Cell culture and clinical laboratories spin, mix, measure, freeze and post liquid samples. They need a single-use 50 mL conical centrifuge tube with a screw cap, in which solids gather at the tip and the contents can be seen. Gloved users open and close it many times a day. It is wiped with 70% ethanol and dilute bleach, and is sometimes autoclaved empty with the cap loosened by three quarters of a turn.

It must fit ware that laboratories already own:

- Racks and blocks have holes of 29.8 to 31 mm, at 36 mm pitch or more.
- Rotor adapters have a conical floor 15 mm deep, 5 mm across at the bottom and 27.3 mm at the top. Above it the wall widens evenly to 29.25 mm at 100 mm, where the adapter ends.
- Capping machines grip caps 34 to 35.5 mm across.

The maker is a clean-room plastics moulder. Its presses take tools of up to 32 cavities, and no one may handle single pieces.

| Target | Limit |
|---|---|
| Yearly volume | 20 million |
| Factory cost, closed tube | US$0.10 |
| Scale | A line each 2.5 mL from 5 to 50 mL; within 2% at 50 mL |
| Space above 50 mL, for freezing | 5 mL or more |
| Closed length, under rotor lids | 116 mm at most |
| Empty mass with cap | 15 g at most |
| Spin, full, in a fitted adapter | 10,000 x g |
| Inside pressure without leaking (air transport rule) | 0.95 bar |
| Temperature | -80 to 121 °C |
| Opening | 2 turns at most |
| Closing torque | 0.7 N m at most |

# The design

## What the rotor does to a thin tube

Spinning is the heaviest load. A full tube weighs about 63 g, so at 10,000 x g it presses on its adapter with 0.063 × 9.81 × 10,000 = 6.2 kN. With the tube in line with the pull, the liquid stands 87 mm above the top of the cone. The pressure there is 1,000 × 98,100 × 0.087 = 8.5 MPa.

The other loads are small. At 0.95 bar the hoop stress in a 1 mm wall is 0.095 × 13.7 / 1 = 1.3 MPa. Freezing swells 50 mL of water by about 9%, or 4.5 mL, which needs room above the top line.

## Main choices

| Question | Option | Outcome |
|---|---|---|
| What carries the spin? | The wall alone | At about 30 MPa and a bore radius of 10.6 mm it needs 8.5 × 10.6 / 30 = 3 mm. Inside the adapter's outline that leaves about 40 mL to the brim. Rejected |
| | The adapter, with the tube as a liner | A 1 mm wall holds 50 mL. **Chosen** |
| What seals? | Rim against cap only | The full 0.7 N m gives about 105 N of clamping; 0.95 bar lifts the cap with 61 N. The remainder fades as the plastic creeps. Rejected |
| | Separate liner or O-ring | Seals well, but adds 20 million pieces a year to buy and fit within US$0.10. Rejected |
| | A lip moulded on the cap | Seals on the bore and adds no piece. **Chosen** |
| Which thread? | One start, 2 mm pitch | 7 mm of engagement takes 3.5 turns. Rejected |
| | Two starts, 2 mm pitch | 4 mm a turn, so 1.75 turns. **Chosen** |

## Fitting 50 mL into the adapter's outline

The outside follows the adapter: a 15 mm cone from 5 to 27.3 mm, then a barrel that widens to 29.3 mm just below the thread. This clears a 29.8 mm hole by 0.5 mm on the diameter. The taper is 0.65 degrees a side, which also lets the cavity and core draw.

The wall is 1 mm. The outside corners are rounded 1.5 mm at the tip and 2 mm at the shoulder. The inside corners have 1 mm less, so the wall stays even round them. On the cone's projected area the spin load is 6,200 / (π × 13.65²) = 10.6 MPa, which the wall passes straight through to the adapter.

With this bore 50 mL stands 102.2 mm above the tip. The rim is at 113.5 mm, which leaves about 6.5 mL once the cap's lip is in the mouth.

## A scale that a one-piece cavity can release

Each line is placed at the height where the cone and tapered bore hold its volume, so spacing falls from about 4.9 mm low down to 4.3 mm at the top. There are 19 lines. All start on one axial line, and those at each 5 mL are longer.

Deep grooves would lock the tube in its cavity. A cavity split along the barrel would free them, but would leave parting lines down the clear wall. The lines are therefore only 0.015 mm deep. A 1 mm wall shrinks by about 1.6%, or 0.016 mm, and so just clears the steel. Ten hairlines side by side make each line a matt band about 0.5 mm wide. Numerals and a writing patch are printed afterwards; they are not in the model yet.

## Sealing before the cap stops

The cap's lip is 3.5 mm tall and 0.5 mm thick at its root. A round bead at its nose stands 0.2 mm proud and measures 27.76 mm across. The bore at that height is 27.46 mm, so the squeeze is 0.3 mm on the diameter.

The mouth has a lead-in 0.5 mm wide and 1 mm deep, blended into the bore. The bead touches it 2.4 mm before the cap is home and is fully in the bore 1.7 mm before. The seal therefore does not depend on the last of the torque. The rim meeting the cap's ceiling is the only stop; the skirt lands on nothing.

The lip is estimated to press on the bore with 92 N. At a friction of 0.2 the drag is 92 × 0.2 × 13.7 = 252 N mm. Three quarters of a turn lifts the cap 3 mm, past the 2.4 mm of lip contact, so the loosened tube vents in the autoclave.

## Thread and grip

The neck's crests are 31.3 mm across and the cap's are 29.9 mm, so they overlap by 0.7 mm a side, with 0.2 mm of play. The lead angle is atan(4 / (π × 30.5)) = 2.4 degrees. The friction angle is about 11 degrees, so the cap does not unwind. A plain entry 2.5 mm high centres the cap before the threads meet.

The cap is 34.5 mm across and 13 mm tall. Eighty ribs, 0.25 mm high, give gloved fingers a hold. Neighbouring caps at 36 mm pitch stand 1.5 mm apart.

## Materials and tools for 20 million a year

| Piece | Material | Process | What it asks of the shape |
|---|---|---|---|
| Tube | Medical polypropylene, clear | Injection moulding, gated at the tip; corona treatment and print | Even wall, taper inside and out, shallow lines; two splits form the neck thread only |
| Cap | Medical polypropylene, green | Injection moulding, gated at the centre of the top | Drafted skirt and ribs; thread open to the ceiling; a lip that can bend inward |

Polyethylene would make a softer lip but softens at 121 °C. Polycarbonate takes the heat but costs more. Polypropylene suits both pieces and the cost aim.

At an estimated 15 s cycle for either piece, its 32 cavities need 20,000,000 / 32 × 15 s = 2,600 hours a year.

The cap's core is a threaded sleeve round a centre pin. The pin draws first. The sleeve then unscrews, and the lip bends into the pin's room to free its bead, a strain of 0.2 / 13.7 = 1.5%. About 1 mm of steel fits between bead and thread. The gate scar sits in a dimple 0.3 mm deep, with a pad below it that keeps the top near 1.5 mm thick.

No parts are bought in.

## Assembly

1. Mould both pieces and let them shrink.
2. Treat and print the tube.
3. Clamp the tube, feed a cap and screw it on with a torque-limited chuck.
4. Test samples for leaks and spin strength, then pack.

No one may handle single pieces, so machines must move them between all steps. That line is still to be laid out.

## Check against the brief

| Target | Verdict |
|---|---|
| 20 million a year | Met on estimated cycle times, with one 32-cavity tool for each piece |
| US$0.10 | Not costed. Two pieces, one base plastic, a thin wall and no separate seal serve it; plastic, press time, tools, print, capping and packing must be priced before release |
| Scale | Met for the lines: 19, from 5 to 50 mL. The 2% is to be tested on mouldings |
| 5 mL of space | Met: about 6.5 mL |
| 116 mm closed | Met: 115 mm |
| 15 g | Met: about 13 cm³ × 0.9 g/cm³ = 12 g; specified at 13 g |
| Racks, adapters, capping machines | Met for racks and capping machines: 29.3 mm barrel, 34.5 mm cap. Not shown for adapters: cone and taper match, but at 100 mm the barrel is 29.22 mm in 29.25 mm. Mouldings vary by more than that, so the barrel's tolerance must be worked out and tried in adapters |
| 10,000 x g | To be tested, up to the intended rating of 12,000 x g in a fitted adapter |
| 0.95 bar | Wall stress is low; the seal is to be tested |
| -80 to 121 °C | To be tested. Polypropylene is brittle at -80 °C, so drops matter |
| 2 turns | Met: 1.75 |
| 0.7 N m | To be tested; estimated at 0.55 N m |
| Ethanol and bleach | Polypropylene suits both; print to be tested |

These weak spots stay open:

- In a plain parallel hole the wall is unsupported and the spin rating does not hold. The print and the pack must warn of this.
- The 50 mL line lies at the edge of the cap's skirt and is read with the cap off. The skirt must end 0.5 mm higher to show it, unless the laboratories, still to be asked, can do without.
- The lines clear their steel by only 0.001 mm, so shrinkage must be held closely. If trial mouldings drag, the lines must be shallower.
- The bead seals just behind the top of the neck thread, where sink could mark the bore. If it does, the thread must start lower.

design.py (build123d, millimetres) builds the pieces and their assembly, and ends with product, the parts list, where each made piece names the folder of its shop programs. Its other words: bodies: what moves as one, the first standing still; joints: a tree, each at 0 in the pose drawn; holds_by: the pair that keeps a setting, or hand, or load; stops: copies that meet at the end of a range; order: each copy with the way it comes from, and how far; show: about six seconds of the product at work; stands: false if it is held, hung or bolted down; comes_out: pulls right out; tube: a soft hose that may be pinched shut; yearly: how many are made in a year; spec: the ratings, loads, sizes and flows of such a product; lead: screwed in along its way.

FILE: design.py
"""50 mL conical centrifuge tube with a plug-seal screw cap."""
from math import atan, cos, degrees, pi, radians, sin, tan

from build123d import *


# Tube. Barrel, cone and cap have the labware sizes "tube 50", for rack and rotor holes of 29.8 to 31.
length = 115
barrel_d = 29.3
shoulder_d = 27.3
shoulder_r = 2
cone_h = 15
tip_d = 5
tip_r = 1.5
wall = 1
mouth_w = 0.5  # lead-in for the lip
mouth_h = 1
mouth_r = 1  # blends the lead-in into the bore
rim_r = 0.1

# Graduation. The printed numerals and the white writing patch are left off
tick_ml = 2.5
ticks_ml = [tick_ml * i for i in range(2, 21)]  # 5 to 50 mL; the top one lies under the cap's skirt
tick_w = 0.5
tick_depth = 0.015
hairlines = 10  # side by side, they make a tick matt, so that it reads on the clear wall
tick_start = -95  # degrees round the barrel: all ticks start on this line
long_arc = 66  # degrees, at each 5 mL
short_arc = 54

# Cap
cap_d = 34.5  # over the plain band at the open end
cap_h = 13
band_h = 1
skirt_d = 33.9  # between the ribs
cap_top = 1.5
cap_draft = 0.5  # degrees
top_edge_r = 0.8
band_edge_r = 0.5
inside_r = 0.4
rib_count = 80
rib_h = 0.25
rib_r = 0.55
rib_end_r = 0.4
rib_l = 11
dimple_d = 2.5
dimple_depth = 0.3

# Thread: the maker's own shallow trapezoid, right hand; both halves are drawn plain at one size
thread_d = 31.5  # between the neck's crests and the cap's roots
thread_root_d = 29.5  # also the plain neck, which the cap's crests pass over
thread_play = 0.2  # a side
thread_l = 7  # engaged, with the lead-in
pitch = 2
starts = 2
thread_ramp = 0.8  # the neck's lead-in and run-out; the groove runs through both
neck_band = 2  # between thread and rim
entry_d = 32  # plain entry that centres the cap

# Plug lip: the mouth presses its bead inward, and seals, before the rim meets the cap's ceiling
lip_h = 3.5
lip_wall = 0.5
lip_edge_r = 0.25  # at its nose and root
bead_w = 1.2  # a round bead at the nose
bead_h = 0.2  # strips from the mould once the steel inside the lip is drawn
lip_squeeze = 0.3  # on the diameter

# Heights from the tube's tip (ceiling and nose_z from the cap's open end), and what follows from the sizes
cap_z = length - cap_h
rim_z = length - cap_top
thread_top = rim_z - neck_band
thread_z = thread_top - thread_l
neck_z = thread_z - thread_ramp
ceiling = cap_h - cap_top
nose_z = ceiling - lip_h
lead = starts * pitch
taper = (barrel_d - shoulder_d) / 2 / (neck_z - cone_h)
cone_angle = atan((shoulder_d - tip_d) / 2 / cone_h)
floor_r = tip_d / 2 + wall * (tan(cone_angle) - 1 / cos(cone_angle))
knee_z = cone_h + wall * tan(cone_angle / 2)  # where the bore meets the cone


def outer_r(z):
    return shoulder_d / 2 + taper * (z - cone_h)


def bore_r(z):
    return outer_r(z) - wall


# The lip's faces: outside, behind the bead, and inside at its nose
lip_r = bore_r(cap_z + nose_z + bead_w / 2) + lip_squeeze / 2 - bead_h
nose_r = lip_r - lip_wall + tan(radians(cap_draft)) * lip_h


def level(ml):
    """Height to which that many mL fill the cone and the tapered bore."""
    knee_r = bore_r(knee_z)
    in_cone = pi / 3 * (knee_z - wall) * (knee_r**2 + knee_r * floor_r + floor_r**2)
    surface_r = (knee_r**3 + 3 * taper * (1000 * ml - in_cone) / pi) ** (1 / 3)
    return knee_z + (surface_r - knee_r) / taper


def corner(sketch, point):
    return sketch.vertices().sort_by_distance(point)[0]


def make_tube():
    """Stands on its tip at the origin."""
    tip, shoulder, rim = (tip_d / 2, 0), (shoulder_d / 2, cone_h), (thread_root_d / 2, rim_z)
    floor, knee, mouth = (floor_r, wall), (bore_r(knee_z), knee_z), (bore_r(rim_z - mouth_h), rim_z - mouth_h)
    with BuildPart() as tube:
        # Cone, barrel and threaded neck
        with BuildSketch(Plane.XZ) as section:
            Polygon((0, 0), tip, shoulder, (barrel_d / 2, neck_z), (thread_d / 2, thread_z),
                    (thread_d / 2, thread_top - thread_ramp), (thread_root_d / 2, thread_top),
                    rim, (bore_r(rim_z) + mouth_w, rim_z), mouth, knee, floor, (0, wall), align=None)
            fillet(corner(section, tip), tip_r)
            fillet(corner(section, floor), tip_r - wall)
            fillet(corner(section, shoulder), shoulder_r)
            fillet(corner(section, knee), shoulder_r - wall)
            fillet(corner(section, rim), rim_r)
            fillet(corner(section, mouth), mouth_r)
        revolve(axis=Axis.Z)

        # Ticks
        for ml in ticks_ml:
            heights = [level(ml) + (i - (hairlines - 1) / 2) * tick_w / hairlines for i in range(hairlines)]
            with BuildSketch(Plane.XZ.rotated((0, 0, tick_start))):
                with Locations([(outer_r(z), z) for z in heights]):
                    RegularPolygon(tick_depth, 4)
            revolve(axis=Axis.Z, revolution_arc=short_arc if ml % 5 else long_arc, mode=Mode.SUBTRACT)
    return tube.part


def make_cap():
    """Stands on its open end at the origin."""
    entry_h = thread_z - cap_z
    slope = tan(radians(cap_draft))
    band_edge, top_edge = (cap_d / 2, 0), (skirt_d / 2 - slope * (cap_h - band_h), cap_h)
    nose, bead_end = (lip_r, nose_z), (lip_r, nose_z + bead_w)
    outer_root, inner_root = (lip_r, ceiling), (lip_r - lip_wall, ceiling)
    dimple_r = (dimple_d**2 / 4 + dimple_depth**2) / (2 * dimple_depth)

    with BuildPart() as rib:
        Cone(rib_r, rib_r - slope * rib_l, rib_l, align=(Align.CENTER, Align.CENTER, Align.MIN))
        fillet(rib.faces().sort_by(Axis.Z)[-1].edges(), rib_end_r)

    with BuildPart() as cap:
        with BuildSketch(Plane.XZ) as section:
            # Threaded skirt and top; a pad under the dimple keeps the wall even
            Polygon((entry_d / 2, 0), band_edge, (cap_d / 2, band_h), (skirt_d / 2, band_h), top_edge, (0, cap_h),
                    (0, ceiling - dimple_depth), (dimple_d / 2, ceiling - dimple_depth), (dimple_d, ceiling),
                    (thread_d / 2, ceiling), (thread_d / 2, entry_h), ((thread_d + thread_play) / 2, entry_h), align=None)
            # Plug lip
            with BuildLine():
                Polyline(nose, (nose_r, nose_z), inner_root, outer_root, bead_end)
                SagittaArc(bead_end, nose, bead_h)
            make_face()
            # Gate dimple
            with Locations((0, cap_h - dimple_depth + dimple_r)):
                Circle(dimple_r, mode=Mode.SUBTRACT)
            fillet(corner(section, top_edge), top_edge_r)
            fillet(corner(section, band_edge), band_edge_r)
            fillet(corner(section, (thread_d / 2, ceiling)), inside_r)
            fillet([corner(section, point) for point in (nose, outer_root, inner_root)], lip_edge_r)
        revolve(axis=Axis.Z)

        # Grip ribs
        with Locations((0, 0, band_h)), PolarLocations(skirt_d / 2 + rib_h - rib_r, rib_count):
            add(rib.part)
    return cap.part


tilt = atan((cap_d - shoulder_d) / 2 / (cap_z + band_edge_r - cone_h))
lying = Pos(length / 2, 0, shoulder_d / 2 * cos(tilt) - cone_h * sin(tilt)) * Rot(0, degrees(tilt) - 90, 0)
axis = [-cos(tilt), 0, sin(tilt)]


def placed(z, y=0):
    return list((lying * Pos(0, y, z)).position)


if __name__ == "__main__":
    assembly = Compound(children=[
        lying * make_tube(),  # Tube-1
        lying * Pos(0, 0, cap_z) * make_cap(),  # Cap-1
    ])

thread = {"d": thread_d, "pitch": pitch, "starts": starts}
neck_thread = {"male": True, **thread, "crest_d": thread_d - thread_play, "root_d": thread_root_d,
               "from": [0, 0, neck_z], "to": [0, 0, thread_top]}
# The cap's thread runs right up to the ceiling, so that its core can unscrew
cap_thread = {"male": False, **thread, "crest_d": thread_root_d + 2 * thread_play, "root_d": thread_d + thread_play,
              "from": [0, 0, thread_z - cap_z], "to": [0, 0, ceiling]}
cap_free = 360 * thread_l / lead
by_cap = {"grip": "Cap-1", "at": placed(length - cap_h / 2, -cap_d / 2)}
carry = {**by_cap, "source": "worked"}
twist = {**by_cap, "joint": "cap", "hold": "Tube-1", "by": [["Cap-1", "Tube-1"]],
         "source": "lip drag worked (92 N on the bore, friction 0.2); seating and breakaway are usual values, not measured"}

product = {
    "name": "50 mL conical centrifuge tube with screw cap",
    "yearly": 20_000_000,
    "pieces": {
        "Tube": {"folder": "tube", "material": "PP medical", "finish": "clear", "threads": [neck_thread]},
        # The cap is PP rather than HDPE, which would soften at the rated 121 C
        "Cap": {"folder": "cap", "material": "PP medical", "finish": "#008a4c plastic", "threads": [cap_thread]},
    },
    "bodies": {"tube": ["Tube-1"], "cap": ["Cap-1"]},
    "joints": [{"name": "cap", "type": "screw", "on": "tube", "moves": "cap", "at": placed(rim_z), "axis": axis,
                "pitch": lead, "range": [0, cap_free], "comes_out": True, "holds_by": ["Cap-1", "Tube-1"]}],
    "stops": [{"joint": "cap", "at": 0, "between": ["Cap-1", "Tube-1"]}],
    "order": [{"put": ["Tube-1"]},
              {"put": ["Cap-1"], "from": axis, "travel": 15, "lead": lead, "at": placed(rim_z)}],
    "show": [{"move": {"cap": cap_free}, "seconds": 3}, {"move": {"cap": 0}, "seconds": 3}],
    "stands": False,
    "spec": {
        "size": [length, cap_d, None],
        "grams": 13,
        "mates": [["Tube-1", "tube 50"]],
        "wetted": ["Tube-1", "Cap-1"],
        "meets": ["water", "ethanol", "bleach", "autoclave"],  # autoclaved with the cap backed off 3/4 turn, which vents it
        "range_c": [-80, 121],
        "bar": 0.95,
        "rcf": 12000,  # as for all such tubes, only in a rotor adapter that fits the cone and the barrel's taper
        "loads": [{"in": "Tube-1", "bar": 0.95}],
        "acts": [  # carrying: N against mm, empty; twisting: N mm against degrees, with the lip's drag near the seat
            {"act": "lift", "mate": "bench", **carry, "curve": [[0, 0.12], [50, 0.12]]},
            {"act": "screw cap open", "from": 0, "to": cap_free, **twist,
             "curve": [[0, 0], [3, 300], [10, 255], [160, 200], [215, 5], [cap_free, 5]]},
            {"act": "screw cap close", "from": cap_free, "to": 0, **twist,
             "curve": [[cap_free, 5], [215, 5], [160, 200], [10, 255], [0, 550]]},
            {"act": "tube into hole", "mate": "tube 50 hole", **carry, "curve": [[0, -0.12], [70, -0.12]]},
            {"act": "tube from hole", "mate": "tube 50 hole", **carry, "curve": [[0, 0.12], [70, 0.12]]},
        ],
    },
}
